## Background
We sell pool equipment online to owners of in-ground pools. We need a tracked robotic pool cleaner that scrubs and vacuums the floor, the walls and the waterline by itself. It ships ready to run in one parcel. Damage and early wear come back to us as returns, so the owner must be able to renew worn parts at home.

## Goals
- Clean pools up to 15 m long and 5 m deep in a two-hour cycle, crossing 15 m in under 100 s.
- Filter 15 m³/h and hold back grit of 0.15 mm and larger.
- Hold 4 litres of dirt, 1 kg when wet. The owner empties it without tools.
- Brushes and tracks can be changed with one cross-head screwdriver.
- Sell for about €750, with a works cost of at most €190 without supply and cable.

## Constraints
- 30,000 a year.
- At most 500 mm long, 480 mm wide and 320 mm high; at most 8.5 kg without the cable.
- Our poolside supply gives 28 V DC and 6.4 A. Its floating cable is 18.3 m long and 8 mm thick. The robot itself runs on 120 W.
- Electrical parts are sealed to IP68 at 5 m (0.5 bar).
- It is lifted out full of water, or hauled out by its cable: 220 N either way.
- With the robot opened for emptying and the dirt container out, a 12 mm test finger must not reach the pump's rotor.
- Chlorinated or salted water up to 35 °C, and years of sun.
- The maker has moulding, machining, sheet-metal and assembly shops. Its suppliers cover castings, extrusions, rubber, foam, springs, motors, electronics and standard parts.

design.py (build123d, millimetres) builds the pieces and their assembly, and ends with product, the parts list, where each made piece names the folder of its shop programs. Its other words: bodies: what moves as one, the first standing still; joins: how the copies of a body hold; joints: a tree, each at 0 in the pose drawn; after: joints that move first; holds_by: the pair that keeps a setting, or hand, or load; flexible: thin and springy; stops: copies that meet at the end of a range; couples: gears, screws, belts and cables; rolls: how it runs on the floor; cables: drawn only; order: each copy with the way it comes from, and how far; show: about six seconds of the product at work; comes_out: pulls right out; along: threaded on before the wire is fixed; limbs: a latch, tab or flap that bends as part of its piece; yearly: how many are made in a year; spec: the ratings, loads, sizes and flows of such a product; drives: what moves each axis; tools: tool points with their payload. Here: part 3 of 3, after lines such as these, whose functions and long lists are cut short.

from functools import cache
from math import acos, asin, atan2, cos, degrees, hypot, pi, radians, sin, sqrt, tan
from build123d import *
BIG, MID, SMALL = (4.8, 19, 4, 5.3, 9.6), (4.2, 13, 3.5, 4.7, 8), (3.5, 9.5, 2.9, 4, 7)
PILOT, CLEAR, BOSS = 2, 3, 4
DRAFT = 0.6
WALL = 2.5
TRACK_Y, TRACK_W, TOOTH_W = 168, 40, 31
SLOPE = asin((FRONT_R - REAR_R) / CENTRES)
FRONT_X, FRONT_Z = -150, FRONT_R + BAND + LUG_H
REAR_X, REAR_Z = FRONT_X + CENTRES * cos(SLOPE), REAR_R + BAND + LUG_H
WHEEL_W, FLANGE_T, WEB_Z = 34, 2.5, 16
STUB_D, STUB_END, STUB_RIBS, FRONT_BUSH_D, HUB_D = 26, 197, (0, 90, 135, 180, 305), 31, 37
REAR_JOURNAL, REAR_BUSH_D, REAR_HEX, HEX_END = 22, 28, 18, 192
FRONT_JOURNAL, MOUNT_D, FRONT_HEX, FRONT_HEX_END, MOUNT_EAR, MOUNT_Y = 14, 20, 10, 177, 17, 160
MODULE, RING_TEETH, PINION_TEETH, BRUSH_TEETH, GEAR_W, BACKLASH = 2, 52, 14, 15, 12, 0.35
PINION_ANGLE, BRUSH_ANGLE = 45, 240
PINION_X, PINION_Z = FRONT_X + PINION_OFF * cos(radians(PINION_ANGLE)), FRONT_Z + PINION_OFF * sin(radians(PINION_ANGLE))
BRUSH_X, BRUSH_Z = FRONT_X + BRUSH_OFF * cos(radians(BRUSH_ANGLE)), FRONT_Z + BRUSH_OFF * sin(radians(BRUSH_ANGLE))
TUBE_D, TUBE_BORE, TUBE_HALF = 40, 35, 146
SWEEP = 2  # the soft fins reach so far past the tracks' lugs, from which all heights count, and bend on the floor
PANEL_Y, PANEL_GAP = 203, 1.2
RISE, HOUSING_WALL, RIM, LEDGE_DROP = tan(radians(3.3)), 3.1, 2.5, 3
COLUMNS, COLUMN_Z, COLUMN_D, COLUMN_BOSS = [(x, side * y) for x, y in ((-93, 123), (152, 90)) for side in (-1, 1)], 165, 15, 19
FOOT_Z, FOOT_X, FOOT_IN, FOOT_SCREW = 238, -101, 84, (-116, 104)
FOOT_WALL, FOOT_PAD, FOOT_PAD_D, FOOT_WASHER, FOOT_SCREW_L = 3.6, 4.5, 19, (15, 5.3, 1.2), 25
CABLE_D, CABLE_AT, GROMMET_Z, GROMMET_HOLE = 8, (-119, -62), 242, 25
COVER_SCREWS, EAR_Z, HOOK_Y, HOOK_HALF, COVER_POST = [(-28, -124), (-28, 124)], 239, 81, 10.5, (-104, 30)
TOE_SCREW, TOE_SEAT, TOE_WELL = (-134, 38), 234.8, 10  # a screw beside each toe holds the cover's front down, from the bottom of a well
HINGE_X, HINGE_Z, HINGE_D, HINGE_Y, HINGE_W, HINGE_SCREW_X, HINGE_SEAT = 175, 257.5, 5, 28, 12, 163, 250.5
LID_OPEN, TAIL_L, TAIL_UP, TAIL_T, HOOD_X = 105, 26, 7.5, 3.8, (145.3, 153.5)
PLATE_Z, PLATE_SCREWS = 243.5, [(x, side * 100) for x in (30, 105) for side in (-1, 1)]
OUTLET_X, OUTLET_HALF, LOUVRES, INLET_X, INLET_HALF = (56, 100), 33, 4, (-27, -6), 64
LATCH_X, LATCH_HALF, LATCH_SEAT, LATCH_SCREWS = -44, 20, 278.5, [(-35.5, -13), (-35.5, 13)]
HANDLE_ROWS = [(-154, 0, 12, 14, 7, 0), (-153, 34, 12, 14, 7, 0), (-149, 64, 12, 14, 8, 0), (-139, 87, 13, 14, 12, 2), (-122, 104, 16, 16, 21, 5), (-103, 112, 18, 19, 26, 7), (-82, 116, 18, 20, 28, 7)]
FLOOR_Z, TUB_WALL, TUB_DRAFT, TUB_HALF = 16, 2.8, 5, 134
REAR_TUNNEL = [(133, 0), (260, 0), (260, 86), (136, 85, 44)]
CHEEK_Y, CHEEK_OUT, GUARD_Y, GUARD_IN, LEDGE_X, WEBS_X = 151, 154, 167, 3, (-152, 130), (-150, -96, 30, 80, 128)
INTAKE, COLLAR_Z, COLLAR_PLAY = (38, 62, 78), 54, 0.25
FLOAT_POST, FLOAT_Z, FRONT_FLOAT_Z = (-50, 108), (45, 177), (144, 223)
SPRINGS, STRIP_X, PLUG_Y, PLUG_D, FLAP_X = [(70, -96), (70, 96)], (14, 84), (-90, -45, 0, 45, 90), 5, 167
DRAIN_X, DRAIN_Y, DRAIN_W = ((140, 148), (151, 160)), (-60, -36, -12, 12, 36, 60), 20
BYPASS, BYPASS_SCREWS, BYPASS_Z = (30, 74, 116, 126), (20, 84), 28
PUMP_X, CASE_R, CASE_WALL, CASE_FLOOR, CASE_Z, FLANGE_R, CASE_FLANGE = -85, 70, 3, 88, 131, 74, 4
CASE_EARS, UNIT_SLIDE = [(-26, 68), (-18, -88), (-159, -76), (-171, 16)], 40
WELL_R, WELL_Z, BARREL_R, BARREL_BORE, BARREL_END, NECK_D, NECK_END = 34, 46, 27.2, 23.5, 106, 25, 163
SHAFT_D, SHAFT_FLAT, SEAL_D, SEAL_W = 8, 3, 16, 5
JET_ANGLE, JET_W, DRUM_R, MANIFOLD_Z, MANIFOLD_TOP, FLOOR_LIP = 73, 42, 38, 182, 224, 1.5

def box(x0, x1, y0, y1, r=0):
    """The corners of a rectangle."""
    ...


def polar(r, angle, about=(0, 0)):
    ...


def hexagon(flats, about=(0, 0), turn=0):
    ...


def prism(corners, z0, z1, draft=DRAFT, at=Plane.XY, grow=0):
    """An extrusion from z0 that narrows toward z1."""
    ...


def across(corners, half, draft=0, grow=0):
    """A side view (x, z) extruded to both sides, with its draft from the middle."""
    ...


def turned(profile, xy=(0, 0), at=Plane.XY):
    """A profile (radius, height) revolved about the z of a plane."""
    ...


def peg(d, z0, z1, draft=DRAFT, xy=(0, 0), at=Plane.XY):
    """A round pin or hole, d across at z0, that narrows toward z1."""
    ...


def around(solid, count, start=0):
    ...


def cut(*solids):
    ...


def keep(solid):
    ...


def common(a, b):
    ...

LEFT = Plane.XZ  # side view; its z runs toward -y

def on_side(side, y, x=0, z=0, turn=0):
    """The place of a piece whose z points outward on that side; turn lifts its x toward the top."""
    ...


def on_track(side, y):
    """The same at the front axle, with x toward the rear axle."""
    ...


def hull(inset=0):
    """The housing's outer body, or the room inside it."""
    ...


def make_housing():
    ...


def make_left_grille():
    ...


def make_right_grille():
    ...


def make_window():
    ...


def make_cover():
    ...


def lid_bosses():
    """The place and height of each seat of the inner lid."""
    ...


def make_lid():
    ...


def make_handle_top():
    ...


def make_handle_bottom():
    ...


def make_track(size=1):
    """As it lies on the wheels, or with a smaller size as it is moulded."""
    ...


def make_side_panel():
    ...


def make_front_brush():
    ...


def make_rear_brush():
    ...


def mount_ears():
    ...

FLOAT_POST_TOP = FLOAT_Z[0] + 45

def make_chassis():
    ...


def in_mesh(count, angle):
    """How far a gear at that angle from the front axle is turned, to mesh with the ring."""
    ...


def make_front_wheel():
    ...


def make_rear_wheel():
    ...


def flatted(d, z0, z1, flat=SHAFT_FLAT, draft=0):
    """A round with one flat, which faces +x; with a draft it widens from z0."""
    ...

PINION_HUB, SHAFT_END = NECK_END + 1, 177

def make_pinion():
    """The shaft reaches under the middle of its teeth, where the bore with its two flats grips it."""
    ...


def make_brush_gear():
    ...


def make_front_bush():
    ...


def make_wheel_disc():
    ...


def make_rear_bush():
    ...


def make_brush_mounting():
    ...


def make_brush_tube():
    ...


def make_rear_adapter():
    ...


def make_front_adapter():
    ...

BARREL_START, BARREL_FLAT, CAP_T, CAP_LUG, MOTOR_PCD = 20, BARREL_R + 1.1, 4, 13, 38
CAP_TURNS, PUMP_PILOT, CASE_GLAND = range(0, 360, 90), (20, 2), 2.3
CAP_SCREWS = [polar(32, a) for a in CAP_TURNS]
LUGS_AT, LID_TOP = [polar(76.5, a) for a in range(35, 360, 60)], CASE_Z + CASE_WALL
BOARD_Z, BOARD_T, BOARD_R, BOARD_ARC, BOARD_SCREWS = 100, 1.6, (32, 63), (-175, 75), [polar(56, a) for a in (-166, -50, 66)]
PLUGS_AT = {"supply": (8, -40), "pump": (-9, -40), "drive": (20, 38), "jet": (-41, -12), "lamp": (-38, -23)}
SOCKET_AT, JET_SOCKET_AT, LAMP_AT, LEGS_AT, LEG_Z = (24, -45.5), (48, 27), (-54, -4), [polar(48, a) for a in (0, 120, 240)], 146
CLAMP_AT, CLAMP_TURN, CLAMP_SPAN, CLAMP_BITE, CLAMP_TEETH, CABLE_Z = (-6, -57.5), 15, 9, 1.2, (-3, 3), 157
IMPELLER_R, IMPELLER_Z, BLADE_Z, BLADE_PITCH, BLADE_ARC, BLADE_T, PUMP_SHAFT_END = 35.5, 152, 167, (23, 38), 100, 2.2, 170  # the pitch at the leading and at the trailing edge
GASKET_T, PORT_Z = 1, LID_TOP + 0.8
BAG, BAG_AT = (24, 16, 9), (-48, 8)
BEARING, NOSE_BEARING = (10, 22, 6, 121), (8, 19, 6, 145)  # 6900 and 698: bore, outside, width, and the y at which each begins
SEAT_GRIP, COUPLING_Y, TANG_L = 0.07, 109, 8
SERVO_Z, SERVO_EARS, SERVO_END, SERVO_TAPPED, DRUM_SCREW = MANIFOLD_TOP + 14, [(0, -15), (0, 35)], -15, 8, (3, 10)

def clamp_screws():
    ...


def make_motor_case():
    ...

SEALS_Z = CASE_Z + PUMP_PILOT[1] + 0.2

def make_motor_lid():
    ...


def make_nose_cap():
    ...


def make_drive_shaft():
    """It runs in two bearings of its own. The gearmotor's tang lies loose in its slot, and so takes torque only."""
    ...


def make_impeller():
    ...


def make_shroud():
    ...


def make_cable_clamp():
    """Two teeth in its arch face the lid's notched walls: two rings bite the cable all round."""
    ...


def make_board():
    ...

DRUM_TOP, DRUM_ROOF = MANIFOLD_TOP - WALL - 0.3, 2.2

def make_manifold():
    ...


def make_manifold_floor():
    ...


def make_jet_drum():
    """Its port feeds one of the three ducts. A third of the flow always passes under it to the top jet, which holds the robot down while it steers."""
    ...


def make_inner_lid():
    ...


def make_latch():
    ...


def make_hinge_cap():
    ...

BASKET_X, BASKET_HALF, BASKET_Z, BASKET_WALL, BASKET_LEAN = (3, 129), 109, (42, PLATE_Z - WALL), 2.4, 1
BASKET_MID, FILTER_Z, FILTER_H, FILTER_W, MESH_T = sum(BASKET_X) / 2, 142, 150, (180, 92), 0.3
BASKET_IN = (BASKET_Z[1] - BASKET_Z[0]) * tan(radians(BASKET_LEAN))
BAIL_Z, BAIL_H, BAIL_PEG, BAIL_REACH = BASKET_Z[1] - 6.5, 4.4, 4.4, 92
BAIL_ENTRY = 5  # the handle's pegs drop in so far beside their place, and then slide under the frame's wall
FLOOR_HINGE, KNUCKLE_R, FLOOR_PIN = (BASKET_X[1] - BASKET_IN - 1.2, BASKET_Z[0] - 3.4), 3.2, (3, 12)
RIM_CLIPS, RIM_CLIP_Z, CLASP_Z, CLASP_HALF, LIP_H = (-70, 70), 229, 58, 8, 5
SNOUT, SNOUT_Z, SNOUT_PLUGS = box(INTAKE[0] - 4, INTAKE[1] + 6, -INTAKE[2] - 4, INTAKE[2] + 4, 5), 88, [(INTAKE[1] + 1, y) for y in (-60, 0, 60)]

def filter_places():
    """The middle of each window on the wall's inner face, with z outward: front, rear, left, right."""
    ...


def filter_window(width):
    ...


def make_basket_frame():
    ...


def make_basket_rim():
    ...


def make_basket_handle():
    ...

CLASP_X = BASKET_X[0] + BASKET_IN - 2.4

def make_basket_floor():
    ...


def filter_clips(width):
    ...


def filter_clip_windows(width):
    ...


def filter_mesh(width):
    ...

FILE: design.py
def filter_frame(width, spokes):
    window = filter_window(width)
    with BuildPart() as frame:
        add([prism(window, 0, -2, 2, grow=4), prism(window, -1, BASKET_WALL + 2.4, 1, grow=-0.15)])
        cut(prism(window, -1, 6, -1, grow=-2.1), prism(window, -3, 0, 0, grow=-5))
        add([common(prism(box(-150, 150, -1.6, 1.6), -2, 0.4, 3).rotate(Axis.Z, a), prism(window, -3, 1, 0, grow=-1)) for a in spokes])
        for x, y in filter_clips(width):
            way = 1 if x > 0 else -1
            add(prism([(x - way, BASKET_WALL), (x + way * 0.6, BASKET_WALL), (x + way * 0.55, BASKET_WALL + 0.5), (x - way, BASKET_WALL + 2.3)], -y - 5, -y + 5, 0, LEFT))
        cut(*filter_clip_windows(width))
        cut(prism(box(1.5 - width / 2, width / 2 - 1.5, 1.5 - FILTER_H / 2, FILTER_H / 2 - 1.5, 4), -2, MESH_T - 2, 0))
    return frame.part


def make_wide_filter():
    slant = degrees(atan2(FILTER_H, FILTER_W[0]))
    return filter_frame(FILTER_W[0], (0, 90, slant, -slant))


def make_narrow_filter():
    return filter_frame(FILTER_W[1], (0, 90))


# ================================================================ flaps, strips, covers and floats in the tub
def plug(z0, z1, xy):
    """A rubber plug that is pulled through a wall from z0 to z1."""
    way = 1 if z1 > z0 else -1
    r = PLUG_D / 2
    return turned([(0, z0 - way), (r, z0 - way), (r, z1), (r + 0.7, z1), (r + 0.7, z1 + way * 0.6), (r - 1, z1 + way * 3), (0, z1 + way * 3)], xy)


def make_inlet_flap():
    with BuildPart() as flap:
        add(prism(box(INTAKE[0] - 5, INTAKE[1] + 7, -INTAKE[2] - 5, INTAKE[2] + 5, 4), SNOUT_Z, SNOUT_Z + 1.5, 2))
        add([plug(SNOUT_Z, SNOUT_Z - WALL, xy) for xy in SNOUT_PLUGS])
    return flap.part


def make_drain_flap():
    top = 84.6
    with BuildPart() as flap:
        add(across(REAR_TUNNEL, 76).cut(across(REAR_TUNNEL, 80, grow=-1.5)))
        keep(prism(box(120, FLAP_X + 9, -80, 80), 56, 100, 0))
        add([plug(top - 0.9, top + TUB_WALL, (FLAP_X, y)) for y in DRAIN_Y])
    return flap.part


def make_floor_strip():
    half = PLUG_Y[-1] + 12
    with BuildPart() as strip:
        add([prism(box(-7, 7, -half, half, 3), 0, -2, 2), prism(box(-1.2, 1.2, 1 - half, half - 1), -1, 4 - FLOOR_Z, 2)])
        add([plug(0, TUB_WALL, (0, y)) for y in PLUG_Y])
    return strip.part


HOOD_H, HOOD_PLUGS, FLAP_T, FLAP_RIB, FLAP_PRELOAD = 42, [(10, 0), (18.5, 0)], 2.2, 6.4, 2.2
HOOD = box(-(BYPASS[1] - BYPASS[0]) / 2 - 3.5, (BYPASS[1] - BYPASS[0]) / 2 + 3.5, -8, 8, 3)


def make_bypass_cover():
    reach, ear = (BYPASS_SCREWS[1] - BYPASS_SCREWS[0]) / 2, BYPASS_Z - FLOOR_Z - TUB_WALL
    with BuildPart() as hood:
        add([prism(HOOD, 0, HOOD_H), prism(box(-reach - 4.5, reach + 4.5, -4.5, 4.5, 4), ear, ear + WALL, 1), prism(box(HOOD[0][0] - 0.4, HOOD[1][0] + 0.4, -4.9, 4.9), ear + 0.5, 0, 1)])
        cut(prism(HOOD, -1, HOOD_H - WALL, grow=-2), prism(box(-20, 5, -4.5, 4.5, 2), HOOD_H - 4, HOOD_H + 1, 0))
        cut(*[peg(SMALL[CLEAR], ear - 1, ear + 4, 0, (x, 0)) for x in (-reach, reach)], *[peg(PLUG_D, HOOD_H - 4, HOOD_H + 1, 0, xy) for xy in HOOD_PLUGS])
    return hood.part


def flap_side(low, high):
    """Between two heights over the bypass flap's underside, which curves down from its plugs."""
    knee, tip = HOOD_PLUGS[0][0] - 14, HOOD[0][0]
    line = [(60, 0), (knee, 0, 150), (-60, -FLAP_PRELOAD * (knee + 60) / (knee - tip))]
    return across([(x, z + low, *r) for x, z, *r in line] + [(x, z + high, *r) for x, z, *r in line[::-1]], 40)


def make_bypass_flap():
    """Drawn as moulded, into its seat. The seat bends it straight, so it stays shut up to about 3 kPa, twice the suction of a clean filter."""
    with BuildPart() as flap:
        add(prism(HOOD, -FLAP_PRELOAD, FLAP_RIB, 1, grow=-0.8))
        keep(flap_side(0, FLAP_RIB))
        cut(common(prism(HOOD, -FLAP_PRELOAD, FLAP_RIB + 1, -1, grow=-3.1), flap_side(FLAP_T, FLAP_RIB + 1)))  # the rim that is left is its spring
        add([plug(0, -WALL, xy) for xy in HOOD_PLUGS])
    return flap.part


# Two springs of 30 N stand under the middle of the load: they keep the rim shut against 3 kPa across the mesh, and the bypass flaps open sooner.
SPRING_D, SPRING_WIRE, SPRING_COILS, SPRING_FREE = 16, 1.5, 4, 29
SPRING_L = BASKET_Z[0] - WALL - FLOOR_Z - TUB_WALL


def make_basket_spring():
    with BuildPart() as spring:
        with BuildSketch():
            Circle(SPRING_D / 2)
            Circle(SPRING_D / 2 - SPRING_WIRE, mode=Mode.SUBTRACT)
        extrude(amount=SPRING_L)
    return spring.part


# With rollers and columns flooded, the two floats leave about 7 N of weight in water, midway between the tracks and a third of the way from front to rear axle.
def make_side_float():
    """It makes up for the gearmotor, and the right grille's duct keeps it on its post."""
    with BuildPart() as block:
        add(prism(box(-78, -11, 81, 133, 6), *FLOAT_Z))
        cut(peg(COLUMN_D - 0.5, FLOAT_POST_TOP, FLOAT_Z[0] - 1, -1, FLOAT_POST), peg(COLUMN_D - 0.5, FLOAT_POST_TOP, FLOAT_Z[1] + 1, -DRAFT, FLOAT_POST))
    return block.part


def make_front_float():
    half = [(-161, 30, 60), (-152, 90, 40), (-118, 136, 14), (-79.5, 137, 4), (-79.5, 113, 4), (-90, 100, 4), (-90, 86, 4), (-114, 86, 12), (-131, 70, 12)]
    with BuildPart() as block:
        add(prism([(x, -y, r) for x, y, r in half[::-1]] + half, *FRONT_FLOAT_Z))
        keep(hull(HOUSING_WALL + 1))
        cut(prism(box(-180, -120, -16, 16), CASE_Z, COLUMN_Z + 3))  # the lamp shines through here
        cut(*[peg(COLUMN_D - 0.5, COLUMN_Z, 230, -DRAFT, xy) for xy in COLUMNS[:2]], *[peg(COLUMN_D + 0.6, COLUMN_Z, CASE_Z, -1, xy) for xy in COLUMNS[:2]])
    return block.part


# ================================================================ bought parts
def ring(outer, inner, z0, z1):
    with BuildPart() as part:
        with BuildSketch(Plane.XY.offset(z0)):
            Circle(outer / 2)
            Circle(inner / 2, mode=Mode.SUBTRACT)
        extrude(amount=z1 - z0)
    return part.part


def gasket(bore, outer):
    """A flat rubber ring, squeezed by a fifth."""
    squeeze = LID_TOP + GASKET_T - PORT_Z
    return ring(outer, bore, -squeeze / 2, GASKET_T - squeeze / 2)


def o_ring(bore, cord):
    with BuildPart() as part:
        Torus((bore + cord) / 2, cord / 2)
    return part.part


def bearing_ring(bearing, outer):
    bore, outside, width, _ = bearing
    return ring(outside, bore + 4, 0, width) if outer else ring(bore + 3.5, bore, 0, width)


PAN_HEADS = {3: (5.6, 2.4), 4: (8, 3.1)}  # ISO 7045


def pan_screw(d, length, tapping=True):
    head, high, tip = (1.9 * d, 0.83 * d, (0.1 * d, 0.8 * d)) if tapping else (*PAN_HEADS[d], (0.39 * d, 0.12 * d))
    with BuildPart() as screw:
        add(turned([(0, -length), (tip[0], -length), (d / 2, tip[1] - length), (d / 2, 0), (head / 2, 0), (head / 2, high, 0.45 * high), (0, high)]))
        cut(*around(prism(box(-0.5 * d, 0.5 * d, -0.11 * d, 0.11 * d), high, 0.3 * high, 4), 4)[:2])
    return screw.part


def make_floor_pin():
    with BuildPart() as pin:
        Cylinder(FLOOR_PIN[0] / 2, FLOOR_PIN[1], align=(Align.CENTER, Align.CENTER, Align.MIN))
        chamfer(pin.edges().filter_by(GeomType.CIRCLE), 0.3)
    return pin.part


GEARMOTOR_L, PUMP_MOTOR_L = 80, 78
GEARMOTOR_HOLES, PUMP_HOLES = [polar(MOTOR_PCD / 2, a) for a in range(45, 360, 90)], [(0, -MOTOR_PCD / 2), (0, MOTOR_PCD / 2)]


def make_gearmotor():
    with BuildPart() as motor:
        add(turned([(0, -GEARMOTOR_L), (17, -GEARMOTOR_L), (20, 3 - GEARMOTOR_L), (20, -34), (22, -34), (22, 0), (11.4, 0), (11.4, 2), (0, 2)]))
        cut(peg(SHAFT_D + 0.1, -20, 3, 0), *[peg(4, -9, 1, 0, xy) for xy in GEARMOTOR_HOLES])
    return motor.part


def make_gearmotor_shaft():
    with BuildPart() as shaft:
        tang = flatted(SHAFT_D - 0.01, 2.5, COUPLING_Y - BARREL_END + TANG_L)
        add([peg(SHAFT_D - 0.01, -19.9, 2.5, 0), common(tang, tang.rotate(Axis.Z, 180))])
    return shaft.part


def make_pump_motor():
    pilot, high = PUMP_PILOT[0] / 2, PUMP_PILOT[1]
    with BuildPart() as motor:
        add(turned([(0, -PUMP_MOTOR_L), (25, -PUMP_MOTOR_L), (28, 3 - PUMP_MOTOR_L), (28, -1), (27, 0), (pilot, 0), (pilot, high - 0.3), (pilot - 0.3, high), (0, high)]))
        cut(peg(30.4, -66, -12, 0), peg(SHAFT_D + 0.1, -74, high + 1, 0), *[peg(4, -9, 1, 0, xy) for xy in PUMP_HOLES])
    return motor.part


def make_pump_rotor():
    start, end = IMPELLER_Z - 1 - CASE_Z, PUMP_SHAFT_END - CASE_Z
    with BuildPart() as rotor:
        add([peg(SHAFT_D, -73.9, start, 0), peg(30, -65.9, -12.1, 0), flatted(SHAFT_D, start, end)])
        cut(peg(4, end - 10, end, 0))
    return rotor.part


def make_servo():
    with BuildPart() as servo:
        add([prism(box(-10, 10, -10, 30, 2), -6, 22, 0), prism(box(-9, 9, -19, 39, 2), 0, WALL, 0)])
        cut(peg(6.1, -7, 4, 0), *[peg(SMALL[CLEAR], -1, 4, 0, xy) for xy in SERVO_EARS])
    return servo.part


def make_servo_shaft():
    with BuildPart() as shaft:
        add([peg(6, -6.8, 3.9, 0), flatted(6.02, SERVO_END, -6.8, 3.3)])
        cut(peg(DRUM_SCREW[0], SERVO_END, SERVO_END + SERVO_TAPPED, 0))
    return shaft.part


def make_socket():
    with BuildPart() as socket:
        add([peg(16, -13, 0, 0), prism(hexagon(19), 0, 3, 0), peg(16, 3, 13, 0)])
        cut(peg(11, 4, 14, 0))
        add([peg(1.6, 3, 11, 0, polar(3, a)) for a in (0, 120, 240)])
    return socket.part


def make_cable_plug():
    high = CABLE_Z - PORT_Z
    with BuildPart() as body:
        add([peg(20, 4, 16, 0), turned([(0, 16), (7.5, 16), (7.5, high + 7, 4), (0, high + 7)]), peg(11, 0, 16, 3, (0, high), Plane.YZ)])
        cut(peg(16, 3, 13, 0), *[peg(2.4, 3, 17, 0, polar(10.4, a)) for a in range(15, 360, 30)])
    return body.part


JET_PLUG_Z, JET_PLUG_L, JET_PLUG_TURN = 19, 16, 60


def make_jet_socket():
    """A panel connector M8 to IEC 61076-2-104."""
    with BuildPart() as socket:
        add([peg(8, -10, 0, 0), prism(hexagon(11), 0, 3, 0), peg(8, 3, 11, 0)])
        cut(peg(5.6, 4, 12, 0))
        add([peg(1, 3, 10, 0, polar(1.7, a)) for a in (0, 90, 180)])
    return socket.part


def make_jet_plug():
    with BuildPart() as body:
        add([turned([(0, 4), (5, 4), (5, 13), (4.5, 13), (4.5, JET_PLUG_Z + 5, 2), (0, JET_PLUG_Z + 5)]), peg(7.5, 0, JET_PLUG_L, 3, (0, JET_PLUG_Z), Plane.YZ)])
        cut(peg(8, 3, 11, 0))
    return body.part


def lock_nut(d, flats):
    with BuildPart() as nut:
        with BuildSketch():
            RegularPolygon(flats / 2, 6, major_radius=False)
            Circle(d / 2, mode=Mode.SUBTRACT)
        extrude(amount=-4)
    return nut.part


def make_lamp():
    with BuildPart() as lamp:
        add(turned([(0, -11), (4, -11), (4, 0), (5.5, 0), (5.5, 2), (3, 2), (3, 13, 2.8), (0, 13)]))
    return lamp.part

def make_desiccant():
    with BuildPart() as bag:
        Box(*BAG, align=(Align.CENTER, Align.CENTER, Align.MIN))
        fillet(bag.edges(), 3)
    return bag.part


def make_grommet():
    r = GROMMET_HOLE / 2
    with BuildPart() as grommet:
        add(turned([(CABLE_D / 2 + 0.1, -WALL - 2.5), (r - 0.6, -WALL - 2.5), (r + 0.7, -WALL - 0.6), (r + 0.7, -WALL), (r, -WALL), (r, 0), (16, 0), (16, 4.5, 3), (CABLE_D / 2 + 0.1, 6.5)]))
    return grommet.part


# ================================================================ assembly
SIDES = (-1, 1)  # left, right
PUMP = Location((PUMP_X, 0, 0))
PINION_TURN, BRUSH_TURN, AXLE_TURN = in_mesh(PINION_TEETH, PINION_ANGLE), in_mesh(BRUSH_TEETH, BRUSH_ANGLE), -degrees(SLOPE)
CAP = on_side(1, BARREL_END, PINION_X, PINION_Z).location
FLOOR_TOP, BYPASS_AT, PLUG_TURN = FLOOR_Z + TUB_WALL, ((BYPASS[0] + BYPASS[1]) / 2, (BYPASS[2] + BYPASS[3]) / 2), 200


def on_drive(y):
    return on_side(1, y, PINION_X, PINION_Z, PINION_TURN).location


def on_front_roller(side, y):
    return on_side(side, y, BRUSH_X, BRUSH_Z, BRUSH_TURN).location


def on_rear_axle(side, y):
    return on_side(side, y, REAR_X, REAR_Z, AXLE_TURN).location


def from_below(xy, z):
    return Location((*xy, z), (180, 0, 0))


if __name__ == "__main__":
    big, mid, small, sealing = pan_screw(*BIG[:2]), pan_screw(*MID[:2]), pan_screw(*SMALL[:2]), pan_screw(4, 10, False)
    track, panel, front_wheel, rear_wheel, tube = make_track(), make_side_panel(), make_front_wheel(), make_rear_wheel(), make_brush_tube()
    front_bush, disc, rear_bush, mounting = make_front_bush(), make_wheel_disc(), make_rear_bush(), make_brush_mounting()
    front_adapter, rear_adapter, seal, cap = make_front_adapter(), make_rear_adapter(), ring(SEAL_D, SHAFT_D, 0, SEAL_W), make_hinge_cap()
    wide, narrow, wide_mesh, narrow_mesh = make_wide_filter(), make_narrow_filter(), filter_mesh(FILTER_W[0]), filter_mesh(FILTER_W[1])
    strip, hood, hood_flap, spring, pin = make_floor_strip(), make_bypass_cover(), make_bypass_flap(), make_basket_spring(), make_floor_pin()
    small_gasket, small_nut, foot_washer, foot_screw = gasket(8, 13), lock_nut(8, 11), ring(*FOOT_WASHER[:2], 0, FOOT_WASHER[2]), pan_screw(BIG[0], FOOT_SCREW_L)
    assembly = Compound(children=[
        Location() * make_chassis(),  # Chassis-1
        Location() * make_housing(),  # Housing-1
        Location() * make_left_grille(),  # Left grille-1
        Location() * make_right_grille(),  # Right grille-1
        Location() * make_window(),  # Window-1
        Location() * make_cover(),  # Cover-1
        Location() * make_handle_top(),  # Handle top-1
        Location() * make_handle_bottom(),  # Handle bottom-1
        Location((*CABLE_AT, GROMMET_Z)) * make_grommet(),  # Grommet-1
        *[Location((*xy, COLUMN_Z + 3)) * big for xy in COLUMNS],  # Housing screw
        *[Location((*xy, EAR_Z + 3)) * big for xy in COVER_SCREWS],  # Cover screw
        *[Location((TOE_SCREW[0], s * TOE_SCREW[1], TOE_SEAT)) * small for s in SIDES],  # Toe screw
        *[from_below((FOOT_SCREW[0], s * FOOT_SCREW[1]), FOOT_Z - FOOT_PAD) * foot_washer for s in SIDES],  # Handle washer
        *[from_below((FOOT_SCREW[0], s * FOOT_SCREW[1]), FOOT_Z - FOOT_PAD - FOOT_WASHER[2]) * foot_screw for s in SIDES],  # Handle screw
        Location() * make_lid(),  # Lid-1
        Location() * make_inner_lid(),  # Inner lid-1
        Location() * make_latch(),  # Latch-1
        *[from_below(xy, z - WALL) * small for xy, z in lid_bosses() + [(xy, PLATE_Z + WALL) for xy in LATCH_SCREWS]],  # Lid screw
        *[Location((HINGE_X, s * HINGE_Y, HINGE_SEAT)) * cap for s in SIDES],  # Hinge cap
        *[Location((HINGE_SCREW_X, s * HINGE_Y, HINGE_SEAT + WALL)) * small for s in SIDES],  # Hinge screw
        *[on_track(s, TRACK_Y).location * track for s in SIDES],  # Track
        *[on_track(s, PANEL_Y).location * panel for s in SIDES],  # Side panel
        *[on_track(s, TRACK_Y).location * front_wheel for s in SIDES],  # Front wheel
        *[on_side(s, TRACK_Y, FRONT_X, FRONT_Z, 90).location * front_bush for s in SIDES],  # Front bush
        *[on_side(s, STUB_END, FRONT_X, FRONT_Z, 90).location * disc for s in SIDES],  # Wheel disc
        *[on_track(s, STUB_END + WALL).location * big for s in SIDES],  # Disc screw
        on_rear_axle(1, 0) * tube,  # Brush tube-1
        on_rear_axle(1, 0) * make_rear_brush(),  # Rear brush-1
        *[on_rear_axle(s, TUBE_HALF) * rear_adapter for s in SIDES],  # Rear adapter
        *[on_side(s, GUARD_Y, REAR_X, REAR_Z).location * rear_bush for s in SIDES],  # Rear bush
        *[on_rear_axle(s, TRACK_Y) * rear_wheel for s in SIDES],  # Rear wheel
        *[on_rear_axle(s, HEX_END + 3) * big for s in SIDES],  # Axle screw
        on_front_roller(1, 0) * tube,  # Brush tube-2
        on_front_roller(1, 0) * make_front_brush(),  # Front brush-1
        *[on_front_roller(s, TUBE_HALF) * front_adapter for s in SIDES],  # Front adapter
        *[on_side(s, MOUNT_Y, BRUSH_X, BRUSH_Z, BRUSH_ANGLE + 90).location * mounting for s in SIDES],  # Brush mounting
        *[on_side(s, MOUNT_Y + WALL, *xz).location * small for s in SIDES for xz in mount_ears()],  # Mounting screw
        on_front_roller(1, TRACK_Y) * make_brush_gear(),  # Brush gear-1
        on_front_roller(1, FRONT_HEX_END + WALL) * mid,  # Gear screw-1
        PUMP * make_motor_case(),  # Motor case-1
        PUMP * make_motor_lid(),  # Motor lid-1
        PUMP * Pos(0, 0, CASE_Z - CASE_GLAND / 2) * o_ring(135, 3),  # Case seal-1
        *[PUMP * Pos(*xy, LID_TOP) * mid for xy in LUGS_AT],  # Case screw
        *[Location((*xy, CASE_Z)) * big for xy in CASE_EARS],  # Unit screw
        PUMP * Pos(0, 0, BOARD_Z) * make_board(),  # Board-1
        *[PUMP * Pos(*xy, BOARD_Z + BOARD_T) * small for xy in BOARD_SCREWS],  # Board screw
        PUMP * Pos(*BAG_AT, CASE_FLOOR + CASE_WALL) * make_desiccant(),  # Desiccant-1
        CAP * make_nose_cap(),  # Nose cap-1
        CAP * Pos(0, 0, 0.75) * o_ring(48, 2),  # Cap seal-1
        *[CAP * Pos(*xy, CAP_T) * mid for xy in CAP_SCREWS],  # Cap screw
        CAP * make_gearmotor(),  # Gearmotor-1
        on_drive(BARREL_END) * make_gearmotor_shaft(),  # Gearmotor output-1
        *[CAP * Pos(*xy, CAP_T) * sealing for xy in GEARMOTOR_HOLES],  # Sealing screw
        on_drive(COUPLING_Y) * make_drive_shaft(),  # Drive shaft-1
        on_drive(BEARING[3]) * bearing_ring(BEARING, True),  # Bearing outer-1
        on_drive(BEARING[3]) * bearing_ring(BEARING, False),  # Bearing inner-1
        on_drive(NOSE_BEARING[3]) * bearing_ring(NOSE_BEARING, True),  # Nose bearing outer-1
        on_drive(NOSE_BEARING[3]) * bearing_ring(NOSE_BEARING, False),  # Nose bearing inner-1
        *[on_drive(NECK_END - k * SEAL_W) * seal for k in (2, 1)],  # Lip seal
        on_drive(TRACK_Y) * make_pinion(),  # Pinion-1
        on_drive(SHAFT_END + WALL) * sealing,  # Shaft screw-1
        PUMP * Pos(0, 0, CASE_Z) * make_pump_motor(),  # Pump motor-1
        PUMP * Pos(0, 0, CASE_Z) * make_pump_rotor(),  # Pump rotor-1
        *[PUMP * Pos(*xy, LID_TOP) * sealing for xy in PUMP_HOLES],  # Sealing screw
        *[PUMP * Pos(0, 0, SEALS_Z + k * SEAL_W) * seal for k in (0, 1)],  # Lip seal
        PUMP * make_impeller(),  # Impeller-1
        PUMP * Pos(0, 0, PUMP_SHAFT_END + 3) * sealing,  # Shaft screw-2
        PUMP * make_shroud(),  # Shroud-1
        *[PUMP * Pos(*xy, LEG_Z + WALL) * mid for xy in LEGS_AT],  # Shroud screw
        PUMP * Pos(*SOCKET_AT, PORT_Z) * make_socket(),  # Socket-1
        PUMP * Pos(*SOCKET_AT, LID_TOP) * gasket(16, 22),  # Socket gasket-1
        PUMP * Pos(*SOCKET_AT, CASE_Z) * lock_nut(16, 19),  # Socket nut-1
        PUMP * Location((*SOCKET_AT, PORT_Z), PLUG_TURN) * make_cable_plug(),  # Cable plug-1
        PUMP * Location((*CLAMP_AT, CABLE_Z), CLAMP_TURN) * make_cable_clamp(),  # Cable clamp-1
        *[PUMP * Pos(*xy, CABLE_Z + WALL) * small for xy in clamp_screws()],  # Clamp screw
        PUMP * Pos(*JET_SOCKET_AT, PORT_Z) * make_jet_socket(),  # Jet socket-1
        PUMP * Location((*JET_SOCKET_AT, PORT_Z), JET_PLUG_TURN) * make_jet_plug(),  # Jet plug-1
        PUMP * Pos(*LAMP_AT, PORT_Z) * make_lamp(),  # Lamp-1
        *[PUMP * Pos(*xy, LID_TOP) * small_gasket for xy in (LAMP_AT, JET_SOCKET_AT)],  # Small gasket
        *[PUMP * Pos(*xy, CASE_Z) * small_nut for xy in (LAMP_AT, JET_SOCKET_AT)],  # Small nut
        PUMP * make_manifold(),  # Manifold-1
        PUMP * make_manifold_floor(),  # Manifold floor-1
        PUMP * make_jet_drum(),  # Jet drum-1
        PUMP * Pos(0, 0, SERVO_Z) * make_servo(),  # Jet actuator-1
        PUMP * Pos(0, 0, SERVO_Z) * make_servo_shaft(),  # Jet actuator output-1
        *[PUMP * Pos(*xy, SERVO_Z + WALL) * small for xy in SERVO_EARS],  # Actuator screw
        PUMP * from_below((0, 0), DRUM_TOP - DRUM_ROOF) * pan_screw(*DRUM_SCREW, False),  # Drum screw-1
        Location() * make_basket_frame(),  # Basket frame-1
        Location() * make_basket_rim(),  # Basket rim-1
        Location((BASKET_MID, 0, BAIL_Z)) * make_basket_handle(),  # Basket handle-1
        Location() * make_basket_floor(),  # Basket floor-1
        *[on_side(s, BASKET_HALF - BASKET_IN - 13, *FLOOR_HINGE).location * pin for s in SIDES],  # Floor pin
        Location() * make_inlet_flap(),  # Inlet flap-1
        *[place.location * wide for place in filter_places()[:2]],  # Wide filter
        *[place.location * wide_mesh for place in filter_places()[:2]],  # Wide mesh
        *[place.location * narrow for place in filter_places()[2:]],  # Narrow filter
        *[place.location * narrow_mesh for place in filter_places()[2:]],  # Narrow mesh
        *[Location((*xy, FLOOR_TOP)) * spring for xy in SPRINGS],  # Basket spring
        Location() * make_drain_flap(),  # Drain flap-1
        *[Location((x, 0, FLOOR_Z)) * strip for x in STRIP_X],  # Floor strip
        *[Location((BYPASS_AT[0], s * BYPASS_AT[1], FLOOR_TOP)) * hood for s in SIDES],  # Bypass cover
        *[Location((BYPASS_AT[0], s * BYPASS_AT[1], FLOOR_TOP + HOOD_H)) * hood_flap for s in SIDES],  # Bypass flap
        *[Location((x, s * BYPASS_AT[1], BYPASS_Z + WALL)) * small for s in SIDES for x in BYPASS_SCREWS],  # Bypass screw
        Location() * make_front_float(),  # Front float-1
        Location() * make_side_float(),  # Side float-1
    ])
    # The fins are drawn straight, with their tips on the floor. The robot's weight and the top jet bend them by SWEEP, and it then runs on its tracks
    assembly.move(Pos(0, 0, SWEEP))


# ================================================================ product
def made(name, material, finish, **more):
    return {name: {"folder": name.lower().replace(" ", "_"), "material": material, "finish": finish, **more}}


def bought(names, what, finish, material, **more):
    return {name: {"bought": what, "finish": finish, "material": material, **more} for name in names.split(", ")}


def thread(d, pitch, xy, z0, z1, male=False):
    return {"male": male, "d": d, "pitch": pitch, "from": [*xy, z0], "to": [*xy, z1]}


def copies(name, first, last=None):
    return [f"{name}-{k}" for k in (range(first, last + 1) if last else range(1, first + 1))]


def put(names, way=None, travel=40, **more):
    return {"put": [names] if isinstance(names, str) else names, **({"from": way, "travel": travel} if way else {}), **more}


def each_side(name, travel=40):
    return [put(f"{name}-{k}", [0, s, 0], travel) for k, s in enumerate(SIDES, 1)]


def over_floor(x, y, z):
    """A point of the robot, with its height counted from the floor."""
    return [x, y, z + SWEEP]


def wire(d, colour, *stations):
    """A cable through (point, direction) stations."""
    return {"d": d, "finish": f"{colour} plastic", "through": [["frame", over_floor(*point), list(way)] for point, way in stations]}


def in_case(xy, z):
    return PUMP_X + xy[0], xy[1], z


def at_plug(name, along):
    """A pin of one of the board's keyed plugs."""
    return in_case((PLUGS_AT[name][0] + along, PLUGS_AT[name][1]), BOARD_Z + BOARD_T)


UP, DOWN, TO_FRONT, TO_REAR, TO_LEFT, TO_RIGHT = [0, 0, 1], [0, 0, -1], [-1, 0, 0], [1, 0, 0], [0, -1, 0], [0, 1, 0]
GREY, WHITE, BLUE, DARK, BLACK, PALE = (f"{c} plastic" for c in ("#b2b2b8", "#f4f4f5", "#1f5c99", "#3a3942", "#1c1c1e", "#d2d2d5"))
POM, STEEL, EPDM = "acetal (POM)", "stainless steel 316", "rubber EPDM"
GEARMOTOR = "geared DC motor 24 V 20 W, 44 mm, 36:1, 100 rpm, 1.2 N m, 8 mm shaft with two flats"
PUMP_MOTOR = "DC motor 24 V 90 W, 56 mm, 2800 rpm, two ball bearings, 20 mm pilot, 8 mm stainless shaft"
ACTUATOR = "sealed IP68 servo gearmotor 5 V 2 W, 40 x 20 x 28, with position sensor"
BOARD_TOP, CLAMP_WAY = BOARD_Z + BOARD_T, [*polar(1, CLAMP_TURN + 180), 0]
FLOOR_OPEN, LIFT, TRAIL_Y = 97, 230, -165

product = {
    "name": "Tracked robotic pool cleaner",
    "yearly": 30000,
    "pieces": {
        **made("Chassis", "ASA", "#5b5a62 plastic"), **made("Housing", "ASA", GREY), **made("Cover", "ASA", WHITE), **made("Lid", "ASA", WHITE), **made("Inner lid", "ASA", WHITE),
        **made("Left grille", "ASA", BLUE), **made("Right grille", "ASA", BLUE), **made("Window", "PC", "#2c2e33 plastic"),
        **made("Handle top", "ASA", BLUE), **made("Handle bottom", "ASA", BLUE), **made("Latch", POM, WHITE), **made("Hinge cap", POM, WHITE),
        **made("Track", "TPU", PALE, set=True),  # moulded short, and stretched when it is fitted
        **made("Side panel", "ASA", "#eeeef1 plastic"), **made("Front wheel", POM, DARK), **made("Rear wheel", POM, DARK),
        **made("Front bush", POM, WHITE), **made("Rear bush", POM, WHITE), **made("Wheel disc", POM, WHITE), **made("Brush mounting", POM, DARK),
        **made("Front brush", "TPE", "#bdbdc0 plastic"), **made("Rear brush", "TPE", "#bdbdc0 plastic"),
        **made("Brush tube", "PVC", DARK), **made("Front adapter", POM, DARK), **made("Rear adapter", POM, DARK), **made("Brush gear", POM, WHITE), **made("Pinion", POM, WHITE),
        **made("Motor case", "PP-GF30", BLACK), **made("Motor lid", "PP-GF30", BLACK), **made("Nose cap", "PP-GF30", BLACK), **made("Impeller", "PP-GF30", BLACK),
        **made("Shroud", "ABS", "#e9e4d2 plastic"), **made("Cable clamp", POM, "#e3c81e plastic"), **made("Board", "FR4", "green plastic"),
        "Drive shaft": {"folder": "drive_shaft", "material": STEEL, "finish": "stainless steel"},
        **made("Manifold", "ABS", BLACK), **made("Manifold floor", "ABS", BLACK), **made("Jet drum", POM, BLACK),
        **made("Basket frame", "PP", BLACK), **made("Basket rim", "PP", WHITE), **made("Basket handle", "PP", WHITE), **made("Basket floor", "PP", WHITE),
        **made("Wide filter", "PP", DARK), **made("Narrow filter", "PP", DARK), **made("Bypass cover", "PP", DARK),
        **made("Inlet flap", "TPE", BLACK), **made("Drain flap", EPDM, "black rubber"), **made("Floor strip", "TPE", BLACK), **made("Bypass flap", "TPE", BLACK),
        **made("Front float", "foam", WHITE), **made("Side float", "foam", WHITE),
        "Basket spring": {"folder": "basket_spring", "material": "stainless steel 304", "finish": "stainless steel", "flexible": True},
        **bought("Housing screw, Cover screw, Disc screw, Axle screw, Unit screw", "TAPPING 4.8x19", "stainless steel", STEEL),
        **bought("Handle screw", "TAPPING 4.8x25", "stainless steel", STEEL), **bought("Handle washer", "large washer ISO 7093, 5.3 x 15 x 1.2, A4", "stainless steel", STEEL, grams=1.5),
        **bought("Gear screw, Case screw, Cap screw, Shroud screw", "TAPPING 4.2x13", "stainless steel", STEEL),
        **bought("Lid screw, Hinge screw, Toe screw, Mounting screw, Board screw, Clamp screw, Actuator screw, Bypass screw", "TAPPING 3.5x9.5", "stainless steel", STEEL),
        **bought("Shaft screw", "ISO7045 M4x10", "stainless steel", STEEL), **bought("Drum screw", "ISO7045 M3x10", "stainless steel", STEEL),  # they come with a locking patch, which isn't drawn
        **bought("Sealing screw", "pan head sealing screw M4x10 A4, O-ring under the head", "stainless steel", STEEL, grams=2, threads=[thread(4, 0.7, (0, 0), 0, -10, True)]),
        **bought("Floor pin", "knurled pin 3 x 12 for plastics, A4", "stainless steel", STEEL, grams=0.7),
        **bought("Bearing outer, Bearing inner", "BEARING 6900", "stainless steel", "stainless steel 420"), **bought("Nose bearing outer, Nose bearing inner", "BEARING 698", "stainless steel", "stainless steel 420"),
        **bought("Case seal", "ORING 135x3", "black rubber", "rubber NBR"), **bought("Cap seal", "ORING 48x2", "black rubber", "rubber NBR"),
        **bought("Lip seal", "radial shaft seal 8 x 16 x 5, NBR", "black rubber", "rubber NBR", grams=2),
        **bought("Gearmotor", GEARMOTOR, "zinc steel", "mild steel S235", grams=585, threads=[thread(4, 0.7, xy, 0, -9) for xy in GEARMOTOR_HOLES]),
        **bought("Gearmotor output", GEARMOTOR, "stainless steel", STEEL, grams=13),
        **bought("Pump motor", PUMP_MOTOR, "zinc steel", "mild steel S235", grams=760, threads=[thread(4, 0.7, xy, 0, -9) for xy in PUMP_HOLES]),
        **bought("Pump rotor", PUMP_MOTOR, "stainless steel", STEEL, grams=290, threads=[thread(4, 0.7, (0, 0), PUMP_SHAFT_END - CASE_Z, PUMP_SHAFT_END - CASE_Z - 10)]),
        **bought("Jet actuator", ACTUATOR, BLACK, "PA6-GF30", grams=55), **bought("Jet actuator output", ACTUATOR, "stainless steel", STEEL, grams=4, threads=[thread(DRUM_SCREW[0], 0.5, (0, 0), SERVO_END, SERVO_END + SERVO_TAPPED)]),
        **bought("Socket", "IP68 panel socket M16, 3 pins, keyed, 30 V 10 A", BLACK, "PA6-GF30", grams=12, threads=[thread(16, 1.5, (0, 0), 0, -13, True), thread(16, 1, (0, 0), 3, 13, True)]),
        **bought("Cable plug", "IP68 angled plug with coupling nut, 3 poles, keyed, 30 V 10 A, on the floating cable", WHITE, "PA6-GF30", grams=10, threads=[thread(16, 1, (0, 0), 4, 13)]),
        **bought("Socket nut", "lock nut M16x1.5", BLACK, "PA6-GF30", grams=1, threads=[thread(16, 1.5, (0, 0), 0, -4)]),
        **bought("Jet socket", "IP68 panel socket M8, 3 pins, keyed, 30 V 3 A", "stainless steel", STEEL, grams=6, threads=[thread(8, 1, (0, 0), 0, -10, True), thread(8, 1, (0, 0), 3, 11, True)]),
        **bought("Jet plug", "IP68 angled plug M8 with stainless body and coupling nut, 3 poles, keyed, on the actuator's lead", "stainless steel", STEEL, grams=9, threads=[thread(8, 1, (0, 0), 4, 11)]),
        **bought("Lamp", "IP68 panel LED M8, blue, 20 mA", "clear", "PC", grams=3, threads=[thread(8, 1, (0, 0), 0, -11, True)]),
        **bought("Socket gasket", "flat gasket 16 x 22 x 1", "black rubber", EPDM), **bought("Small gasket", "flat gasket 8 x 13 x 1", "black rubber", EPDM),
        **bought("Small nut", "lock nut M8x1", BLACK, "PA6-GF30", grams=1, threads=[thread(8, 1, (0, 0), 0, -4)]),
        **bought("Desiccant", "silica gel in a fleece bag, 3 g", "#c9a877 plastic", "felt", grams=3),
        **bought("Grommet", "split cable grommet 25 x 8, for a 2.5 wall", "black rubber", EPDM, grams=7),
        **bought("Wide mesh", "polyester filter mesh 100 micron, cut 177 x 147", WHITE, "fabric", grams=4), **bought("Narrow mesh", "polyester filter mesh 100 micron, cut 89 x 147", WHITE, "fabric", grams=2),
    },
    "bodies": {
        "frame": ["Chassis-1"],  # with it the tracks, which run round, and the springs and the drain and bypass flaps, which bend
        "drive shaft": ["Gearmotor output-1", "Drive shaft-1", "Bearing inner-1", "Nose bearing inner-1", "Pinion-1", "Shaft screw-1"],
        "right wheel": ["Front wheel-2"],
        "left wheel": ["Front wheel-1"],
        "front roller": ["Brush tube-2", "Front brush-1", *copies("Front adapter", 2), "Brush gear-1", "Gear screw-1"],
        "rear roller": ["Brush tube-1", "Rear brush-1", *copies("Rear adapter", 2), *copies("Rear wheel", 2), *copies("Axle screw", 2)],
        "impeller": ["Pump rotor-1", "Impeller-1", "Shaft screw-2"],
        "drum": ["Jet actuator output-1", "Jet drum-1", "Drum screw-1"],
        "lid": ["Lid-1", "Inner lid-1", "Latch-1", *copies("Lid screw", 8)],
        "basket": ["Basket frame-1", "Basket rim-1", *[c for n in ("Wide filter", "Wide mesh", "Narrow filter", "Narrow mesh") for c in copies(n, 2)]],
        "basket handle": ["Basket handle-1"],
        "basket floor": ["Basket floor-1", "Inlet flap-1", *copies("Floor pin", 2)],
    },
    "joins": [
        ["Left grille-1", "Housing-1", "snap"], ["Right grille-1", "Housing-1", "snap"], ["Window-1", "Housing-1", "weld"],
        ["Handle top-1", "Handle bottom-1", "weld"], ["Grommet-1", "Cover-1", "snap"], ["Manifold-1", "Manifold floor-1", "weld"],
        ["Manifold floor-1", "Shroud-1", "press"],  # a taper that is pushed on by hand and held down by the cover's posts
        *[[c, "Chassis-1", "snap"] for c in (*copies("Side panel", 2), *copies("Floor strip", 2), "Drain flap-1")],
        *[[c, "Chassis-1", "press"] for c in (*copies("Rear bush", 2), *copies("Basket spring", 2), "Side float-1")], ["Front float-1", "Housing-1", "press"],
        *[[f"Bypass flap-{k}", f"Bypass cover-{k}", "snap"] for k in (1, 2)], ["Inlet flap-1", "Basket floor-1", "snap"],
        ["Rear brush-1", "Brush tube-1", "snap"], *[[c, "Brush tube-1", "snap"] for c in copies("Rear adapter", 2)],
        ["Front brush-1", "Brush tube-2", "snap"], *[[c, "Brush tube-2", "snap"] for c in copies("Front adapter", 2)],
        *[[c, "Nose cap-1", "press"] for c in ("Bearing outer-1", "Nose bearing outer-1", *copies("Lip seal", 2))], *[[c, "Motor lid-1", "press"] for c in copies("Lip seal", 3, 4)],
        *[[c, "Drive shaft-1", "press"] for c in ("Bearing inner-1", "Nose bearing inner-1")], ["Jet drum-1", "Jet actuator output-1", "press"], ["Desiccant-1", "Motor case-1", "press"],
        ["Basket rim-1", "Basket frame-1", "snap"], *[[c, "Basket floor-1", "press"] for c in copies("Floor pin", 2)],
        *[j for size in ("Wide", "Narrow") for k in (1, 2) for j in ([f"{size} filter-{k}", "Basket frame-1", "snap"], [f"{size} filter-{k}", f"{size} mesh-{k}", "overmould"])],
    ],
    "joints": [
        {"name": "drive", "type": "hinge", "on": "frame", "moves": "drive shaft", "at": over_floor(PINION_X, BEARING[3], PINION_Z), "axis": TO_RIGHT},
        {"name": "right wheel", "type": "hinge", "on": "frame", "moves": "right wheel", "at": over_floor(FRONT_X, TRACK_Y + WEB_Z, FRONT_Z), "axis": TO_RIGHT},
        {"name": "left wheel", "type": "hinge", "on": "frame", "moves": "left wheel", "at": over_floor(FRONT_X, -TRACK_Y - WEB_Z, FRONT_Z), "axis": TO_RIGHT},
        {"name": "front brush", "type": "hinge", "on": "frame", "moves": "front roller", "at": over_floor(BRUSH_X, 0, BRUSH_Z), "axis": TO_RIGHT},
        {"name": "rear axle", "type": "hinge", "on": "frame", "moves": "rear roller", "at": over_floor(REAR_X, 0, REAR_Z), "axis": TO_RIGHT},
        {"name": "impeller", "type": "hinge", "on": "frame", "moves": "impeller", "at": over_floor(PUMP_X, 0, CASE_Z), "axis": UP},  # anticlockwise from above: its left-handed blades lift the water, and their drag tightens the screw
        {"name": "jet diverter", "type": "hinge", "on": "frame", "moves": "drum", "at": over_floor(PUMP_X, 0, MANIFOLD_TOP), "axis": UP, "range": [-JET_ANGLE, JET_ANGLE]},
        {"name": "lid", "type": "hinge", "on": "frame", "moves": "lid", "at": over_floor(HINGE_X, 0, HINGE_Z), "axis": TO_RIGHT, "range": [0, LID_OPEN], "after": {"latch": 7}, "holds_by": ["Latch-1", "Cover-1"]},
        {"name": "basket", "type": "slide", "on": "frame", "moves": "basket", "at": over_floor(BASKET_MID, 0, PLATE_Z), "axis": UP, "range": [0, LIFT], "comes_out": True, "after": {"latch": 7, "lid": LID_OPEN}, "holds_by": "hand"},  # two springs press it into the shut lid's lip, and raise it when that opens
        {"name": "basket handle", "type": "hinge", "on": "basket", "moves": "basket handle", "at": over_floor(BASKET_MID, 0, BAIL_Z), "axis": TO_FRONT, "range": [0, 90], "after": {"latch": 7, "lid": LID_OPEN}, "holds_by": "hand"},
        {"name": "basket floor", "type": "hinge", "on": "basket", "moves": "basket floor", "at": over_floor(FLOOR_HINGE[0], 0, FLOOR_HINGE[1]), "axis": TO_LEFT, "range": [0, FLOOR_OPEN],
         "after": {"latch": 7, "lid": LID_OPEN, "basket": LIFT, "clasp": 6}, "holds_by": ["Basket floor-1", "Basket frame-1"]},
    ],
    "limbs": [
        {"name": "latch", "of": "Latch-1", "box": [[-80, -22, PLATE_Z + 12], [LATCH_X + 3, 22, 290]], "at": over_floor(LATCH_X + 1, 0, PLATE_Z + 2 * WALL), "axis": TO_RIGHT, "range": [0, 7]},
        {"name": "clasp", "of": "Basket floor-1", "box": [[0, -CLASP_HALF - 1, BASKET_Z[0] + 2], [CLASP_X + 4, CLASP_HALF + 1, CLASP_Z + 10]], "at": over_floor(CLASP_X + 1, 0, BASKET_Z[0]), "axis": TO_LEFT, "range": [0, 6]},
        {"name": "inlet flap", "of": "Inlet flap-1", "box": [[0, -90, SNOUT_Z - 0.5], [INTAKE[1] - 4, 90, SNOUT_Z + 3]], "at": over_floor(INTAKE[1] - 4, 0, SNOUT_Z + 1.5), "axis": TO_RIGHT, "range": [0, 70]},
    ],
    "stops": [
        {"joint": "lid", "at": LID_OPEN, "between": ["Lid-1", "Housing-1"]},
        {"joint": "basket handle", "at": 0, "between": ["Basket handle-1", "Basket rim-1"]}, {"joint": "basket handle", "at": 90, "between": ["Basket handle-1", "Basket rim-1"]},
        {"joint": "basket floor", "at": FLOOR_OPEN, "between": ["Basket floor-1", "Basket frame-1"]},
    ],
    "couples": [
        {"follows": "right wheel", "drive": "drive", "ratio": PINION_TEETH / RING_TEETH, "between": ["Front wheel-2", "Pinion-1"]},
        {"follows": "front brush", "drive": "right wheel", "ratio": RING_TEETH / BRUSH_TEETH, "between": ["Brush gear-1", "Front wheel-2"]},
        {"follows": "rear axle", "drive": "right wheel", "between": ["Rear wheel-2", "Front wheel-2"], "belt": "Track-2"},
        {"follows": "left wheel", "drive": "rear axle", "between": ["Front wheel-1", "Rear wheel-1"], "belt": "Track-1"},
    ],
    "rolls": {"along": TO_FRONT, "wheels": [["rear axle", "Rear brush-1"]], "driven_by": "rear axle"},
    "drives": [
        {"joint": "drive", "by": ["Gearmotor-1", "Gearmotor output-1"], "rated": 1.2, "peak": 2, "speed": 600},
        {"joint": "impeller", "by": ["Pump motor-1", "Pump rotor-1"], "rated": 0.25, "peak": 0.33, "speed": 16800},
        {"joint": "jet diverter", "by": ["Jet actuator-1", "Jet actuator output-1"], "rated": 0.3, "peak": 0.8, "speed": 180},
    ],
    "tools": [{"on": "Basket frame-1", "at": over_floor(BASKET_MID, 0, SNOUT_Z), "payload_kg": 1}],  # debris in the basket
    # Rails: 28 V 6.4 A from the poolside supply, whose button cuts all drives; it and the swivel lie at the far end of the 18.3 m cable and are left out.
    # The cable's plug, the socket and three wires bring 28 V, ground and the data core to J1; fuse F1, 10 A, lies in the plus.
    # The robot runs on 4.8 A, half the fuse's rating. The controller keeps the sum under 6.2 A: it eases the pump while the gearmotor is at its limit.
    # 5 V 1 A from the step-down converter feeds the jet actuator (J4, the jet socket and its plug); 3.3 V feeds the controller and the motion sensor.
    # Gearmotor: H-bridge with shunt, J2, 0.9 A, limited to 1.5 A. Pump motor: MOSFET with diode and shunt, J3, 3.8 A, limited to 5 A. Lamp: a port of the controller, J5.
    # The cable drops about 3 V, which leaves the 24 V motors their rating. The wires in the case are 80 longer than drawn, to be plugged with its lid lifted
    "cables": [
        {"d": CABLE_D, "finish": "#2a6fb5 plastic", "through": [["frame", over_floor(*point), list(way)] for point, way in (
            (in_case(polar(16, PLUG_TURN, SOCKET_AT), CABLE_Z), (*polar(1, PLUG_TURN), 0)), (in_case(CLAMP_AT, CABLE_Z), CLAMP_WAY), ((*CABLE_AT, CABLE_Z + 30), UP), ((*CABLE_AT, GROMMET_Z - 8), UP), ((*CABLE_AT, GROMMET_Z + 4), UP),
            ((-91, -90, 282), (0.7, -1, 0.55)), ((-18, TRAIL_Y, 301), (1, -0.1, 0)), ((110, TRAIL_Y, 291), TO_REAR), ((269, TRAIL_Y, 331), (1, 0, 0.45)))]},
        *[wire(1.8, colour, (in_case(polar(3, a, SOCKET_AT), PORT_Z - 13), DOWN), (in_case((17 + d / 2, -43 + d), BOARD_TOP + 10), TO_FRONT), (at_plug("supply", d), DOWN)) for colour, a, d in (("red", 200, -4), ("black", 80, 0), ("white", 320, 4))],
        *[wire(1.8, colour, (in_case((x, -27.5), CASE_Z - 8), TO_LEFT), (in_case((x + (PLUGS_AT["pump"][0] + d - x) / 2, -36), CASE_Z - 11), (-0.3, -1, -1)), (at_plug("pump", d), DOWN)) for colour, x, d in (("red", -2, 2), ("black", -6, -2))],
        *[wire(1.4, colour, ((PINION_X + 19, y, PINION_Z + 6), (1, 0, 0.6)), (in_case((4, y), BOARD_TOP + 16), TO_REAR), (at_plug("drive", d), DOWN)) for colour, y, d in (("red", 36, 2), ("black", 40, -2))],
        wire(4, "black", (in_case((10, 24), SERVO_Z), TO_REAR), (in_case((34, 50), SERVO_Z - 2), (0.5, 0.85, -0.1)), (in_case((62, INLET_HALF + 14), SERVO_Z - 30), DOWN), (in_case((68, INLET_HALF + 9), MANIFOLD_Z - 8), (0, -0.5, -1)),
             (in_case(polar(JET_PLUG_L, JET_PLUG_TURN, JET_SOCKET_AT), PORT_Z + JET_PLUG_Z), (*polar(-1, JET_PLUG_TURN), 0))),
        *[wire(1, colour, (in_case((JET_SOCKET_AT[0] + d * 0.8, JET_SOCKET_AT[1]), PORT_Z - 10), DOWN), (in_case((30, 42 + d), CASE_Z - 11), (-1, 0.4, 0)), (in_case((-18, 42 + d), CASE_Z - 7), TO_FRONT),
               (in_case((-42 - d, 14), CASE_Z - 9), TO_LEFT), (in_case((-41 - d, -3), CASE_Z - 12), (0, -1, -0.4)), (at_plug("jet", -d), DOWN))
          for colour, d in (("red", 2), ("black", 0), ("orange", -2))],
        *[wire(1, colour, (in_case((LAMP_AT[0] + d, LAMP_AT[1]), PORT_Z - 11), DOWN), (in_case((-47 + d, -17 + d), BOARD_TOP + 14), (1, -1, 0)), (at_plug("lamp", d), DOWN)) for colour, d in (("red", -1), ("black", 1))],
    ],
    "order": [
        put("Chassis-1"), put(copies("Floor strip", 2), DOWN), put("Drain flap-1", DOWN, 100),
        *[step for k in (1, 2) for step in ({"group": f"bypass {k}", "steps": [put(f"Bypass cover-{k}"), put(f"Bypass flap-{k}", UP)]}, put(f"@bypass {k}", UP, 200))],
        put(copies("Bypass screw", 4), UP, 200), put(copies("Basket spring", 2), UP, 200),
        {"group": "shaft", "steps": [put("Drive shaft-1"), put(["Bearing outer-1", "Bearing inner-1"], TO_RIGHT, 70), put(["Nose bearing outer-1", "Nose bearing inner-1"], TO_RIGHT)]},
        {"group": "drive", "steps": [put("Nose cap-1"), put("@shaft", TO_LEFT, 80), put(["Gearmotor-1", "Gearmotor output-1"], TO_LEFT), put(copies("Sealing screw", 4), TO_RIGHT, 70),
                                     put("Lip seal-1", TO_RIGHT), put("Lip seal-2", TO_RIGHT), put("Cap seal-1", TO_LEFT, 100)]},
        {"group": "pump", "steps": [put("Motor lid-1"), put("Lip seal-4", DOWN), put("Lip seal-3", DOWN), put(["Pump motor-1", "Pump rotor-1"], DOWN, 60), put(copies("Sealing screw", 5, 6), UP),
                                    put(["Socket gasket-1", *copies("Small gasket", 2)], UP), put(["Socket-1", "Jet socket-1", "Lamp-1"], UP), put(["Socket nut-1", *copies("Small nut", 2)], DOWN, 90)]},

        {"group": "motor unit", "steps": [put("Motor case-1"), put("Desiccant-1", UP, 60), put("@drive", TO_RIGHT, 100), put(copies("Cap screw", 4), TO_RIGHT, 70), put("Board-1", UP, 50), put(copies("Board screw", 3), UP, 50),
                                          put("Case seal-1", UP), put("@pump", UP, 100), put(copies("Case screw", 6), UP), put("Impeller-1", UP), put("Shaft screw-2", UP), put("Shroud-1", UP, 50), put(copies("Shroud screw", 3), UP, 60)]},
        put("@motor unit", path=[[0, -UNIT_SLIDE, 0], [0, 0, 200]]), put(copies("Unit screw", 4), UP, 80), put("Side float-1", UP, 170), put("Pinion-1", TO_RIGHT, 70), put("Shaft screw-1", TO_RIGHT, 60),
        {"group": "front roller", "steps": [put("Brush tube-2"), *each_side("Front adapter"), put("Front brush-1", in_place="wound")]},
        put("@front roller", list(on_side(1, 0, turn=BRUSH_ANGLE).x_dir), 110), *each_side("Brush mounting", 60), put(copies("Mounting screw", 2), TO_LEFT, 50), put(copies("Mounting screw", 3, 4), TO_RIGHT, 50),
        put("Brush gear-1", TO_RIGHT), put("Gear screw-1", TO_RIGHT),
        {"group": "rear roller", "steps": [put("Brush tube-1"), *each_side("Rear adapter"), put("Rear brush-1", in_place="wound")]},
        put("@rear roller", TO_REAR, 90), *each_side("Rear bush", 60), *each_side("Rear wheel"), *each_side("Axle screw"),
        *each_side("Front bush"), *each_side("Front wheel"),
        put(copies("Track", 2), in_place="wound"),  # closed loops that are stretched over the wheels
        *each_side("Wheel disc"), *each_side("Disc screw"), *each_side("Side panel", 70),
        {"group": "housing", "steps": [put("Housing-1"), put("Window-1", TO_REAR, 20), put("Front float-1", DOWN, 140), put("Left grille-1", TO_LEFT, 70), put("Right grille-1", TO_RIGHT, 70)]},
        put("@housing", UP, 180), put(copies("Housing screw", 4), UP, 110),
        put("Cable plug-1", UP, 130), put("Cable clamp-1", UP, 120), put(copies("Clamp screw", 2), UP, 120),
        {"group": "manifold", "steps": [put("Manifold-1"), put("Jet drum-1", DOWN, 60), put("Manifold floor-1", DOWN), put(["Jet actuator-1", "Jet actuator output-1"], UP), put(copies("Actuator screw", 2), UP),
                                        put("Drum screw-1", DOWN, 60)]},
        put("@manifold", UP, 100), put("Jet plug-1", path=[[0, 0, 9], [80, 0, 0], [0, 0, 120]]),  # the hand reaches the plug through the basket's bay
        {"group": "cover", "steps": [put("Cover-1"), put("Grommet-1", UP), {"group": "handle", "steps": [put("Handle bottom-1"), put("Handle top-1", UP)]}, put("@handle", UP, 60),
                                     put(copies("Handle washer", 2), DOWN), put(copies("Handle screw", 2), DOWN)]},
        put("@cover", path=[[2.5, 0, 0.2], [0, 0, 70]]), put(copies("Cover screw", 2), UP, 60), put(copies("Toe screw", 2), UP, 60),
        *[{"group": f"{size} filter {k}", "steps": [put(f"{size} mesh-{k}"), put(f"{size} filter-{k}", list(filter_places()[n].z_dir))]} for n, (size, k) in enumerate((s, k) for s in ("Wide", "Narrow") for k in (1, 2))],
        {"group": "basket floor", "steps": [put("Basket floor-1"), put("Inlet flap-1", UP)]},
        {"group": "basket", "steps": [put("Basket frame-1"),
                                      *[put(f"@{size} filter {k}", path=[list(filter_places()[n].z_dir * -9), [0, 0, 200]]) for n, (size, k) in enumerate((s, k) for s in ("Wide", "Narrow") for k in (1, 2))],
                                      put("Basket handle-1", path=[[0, BAIL_ENTRY, 0], [0, 0, 60]]), put("Basket rim-1", UP), put("@basket floor", DOWN, 70), *each_side("Floor pin")]},
        put("@basket", UP, LIFT + 10),
        {"group": "lid", "steps": [put("Inner lid-1"), put("Latch-1", UP), put(copies("Lid screw", 7, 8), DOWN), put("Lid-1", path=[[0, 0, 60]]), put(copies("Lid screw", 6), DOWN)]},
        put("@lid", UP, 60), put(copies("Hinge cap", 2), UP), put(copies("Hinge screw", 2), UP),
    ],
    "show": [
        {"move": {"drive": -900, "impeller": 2880, "inlet flap": 60}, "seconds": 2.5, "steady": True},
        {"move": {"jet diverter": JET_ANGLE, "impeller": 3600}, "seconds": 0.6},
        {"move": {"drive": 0, "impeller": 5400, "jet diverter": -JET_ANGLE}, "seconds": 1.5, "steady": True},
        {"move": {"jet diverter": 0, "inlet flap": 0, "latch": 7}, "seconds": 0.4},
        {"move": {"lid": LID_OPEN}, "seconds": 0.8},
        {"move": {"basket handle": 90}, "seconds": 0.4},
        {"move": {"basket": 150}, "seconds": 0.8},
    ],
    "spec": {
        "grams": 7500, "size": [440, 424, None], "volts": 28, "watts": 120, "ip": 68,  # dry and without the cable; the IP number is that of the motor unit
        "loads": [{"on": "Handle bottom-1", "newtons": 220, "way": [-0.6, 0, 0.8], "at": over_floor(HANDLE_ROWS[0][0], 0, 264)},  # lifted out full of water
                  {"on": "Cable clamp-1", "newtons": 220, "way": CLAMP_WAY},  # hauled out by its cable
                  {"joint": "lid", "newtons": 30}, {"joint": "drive", "newton_metres": 2}, {"in": "Motor case-1", "bar": 0.5}],  # at 5 m; the pressure acts from outside
    },
}
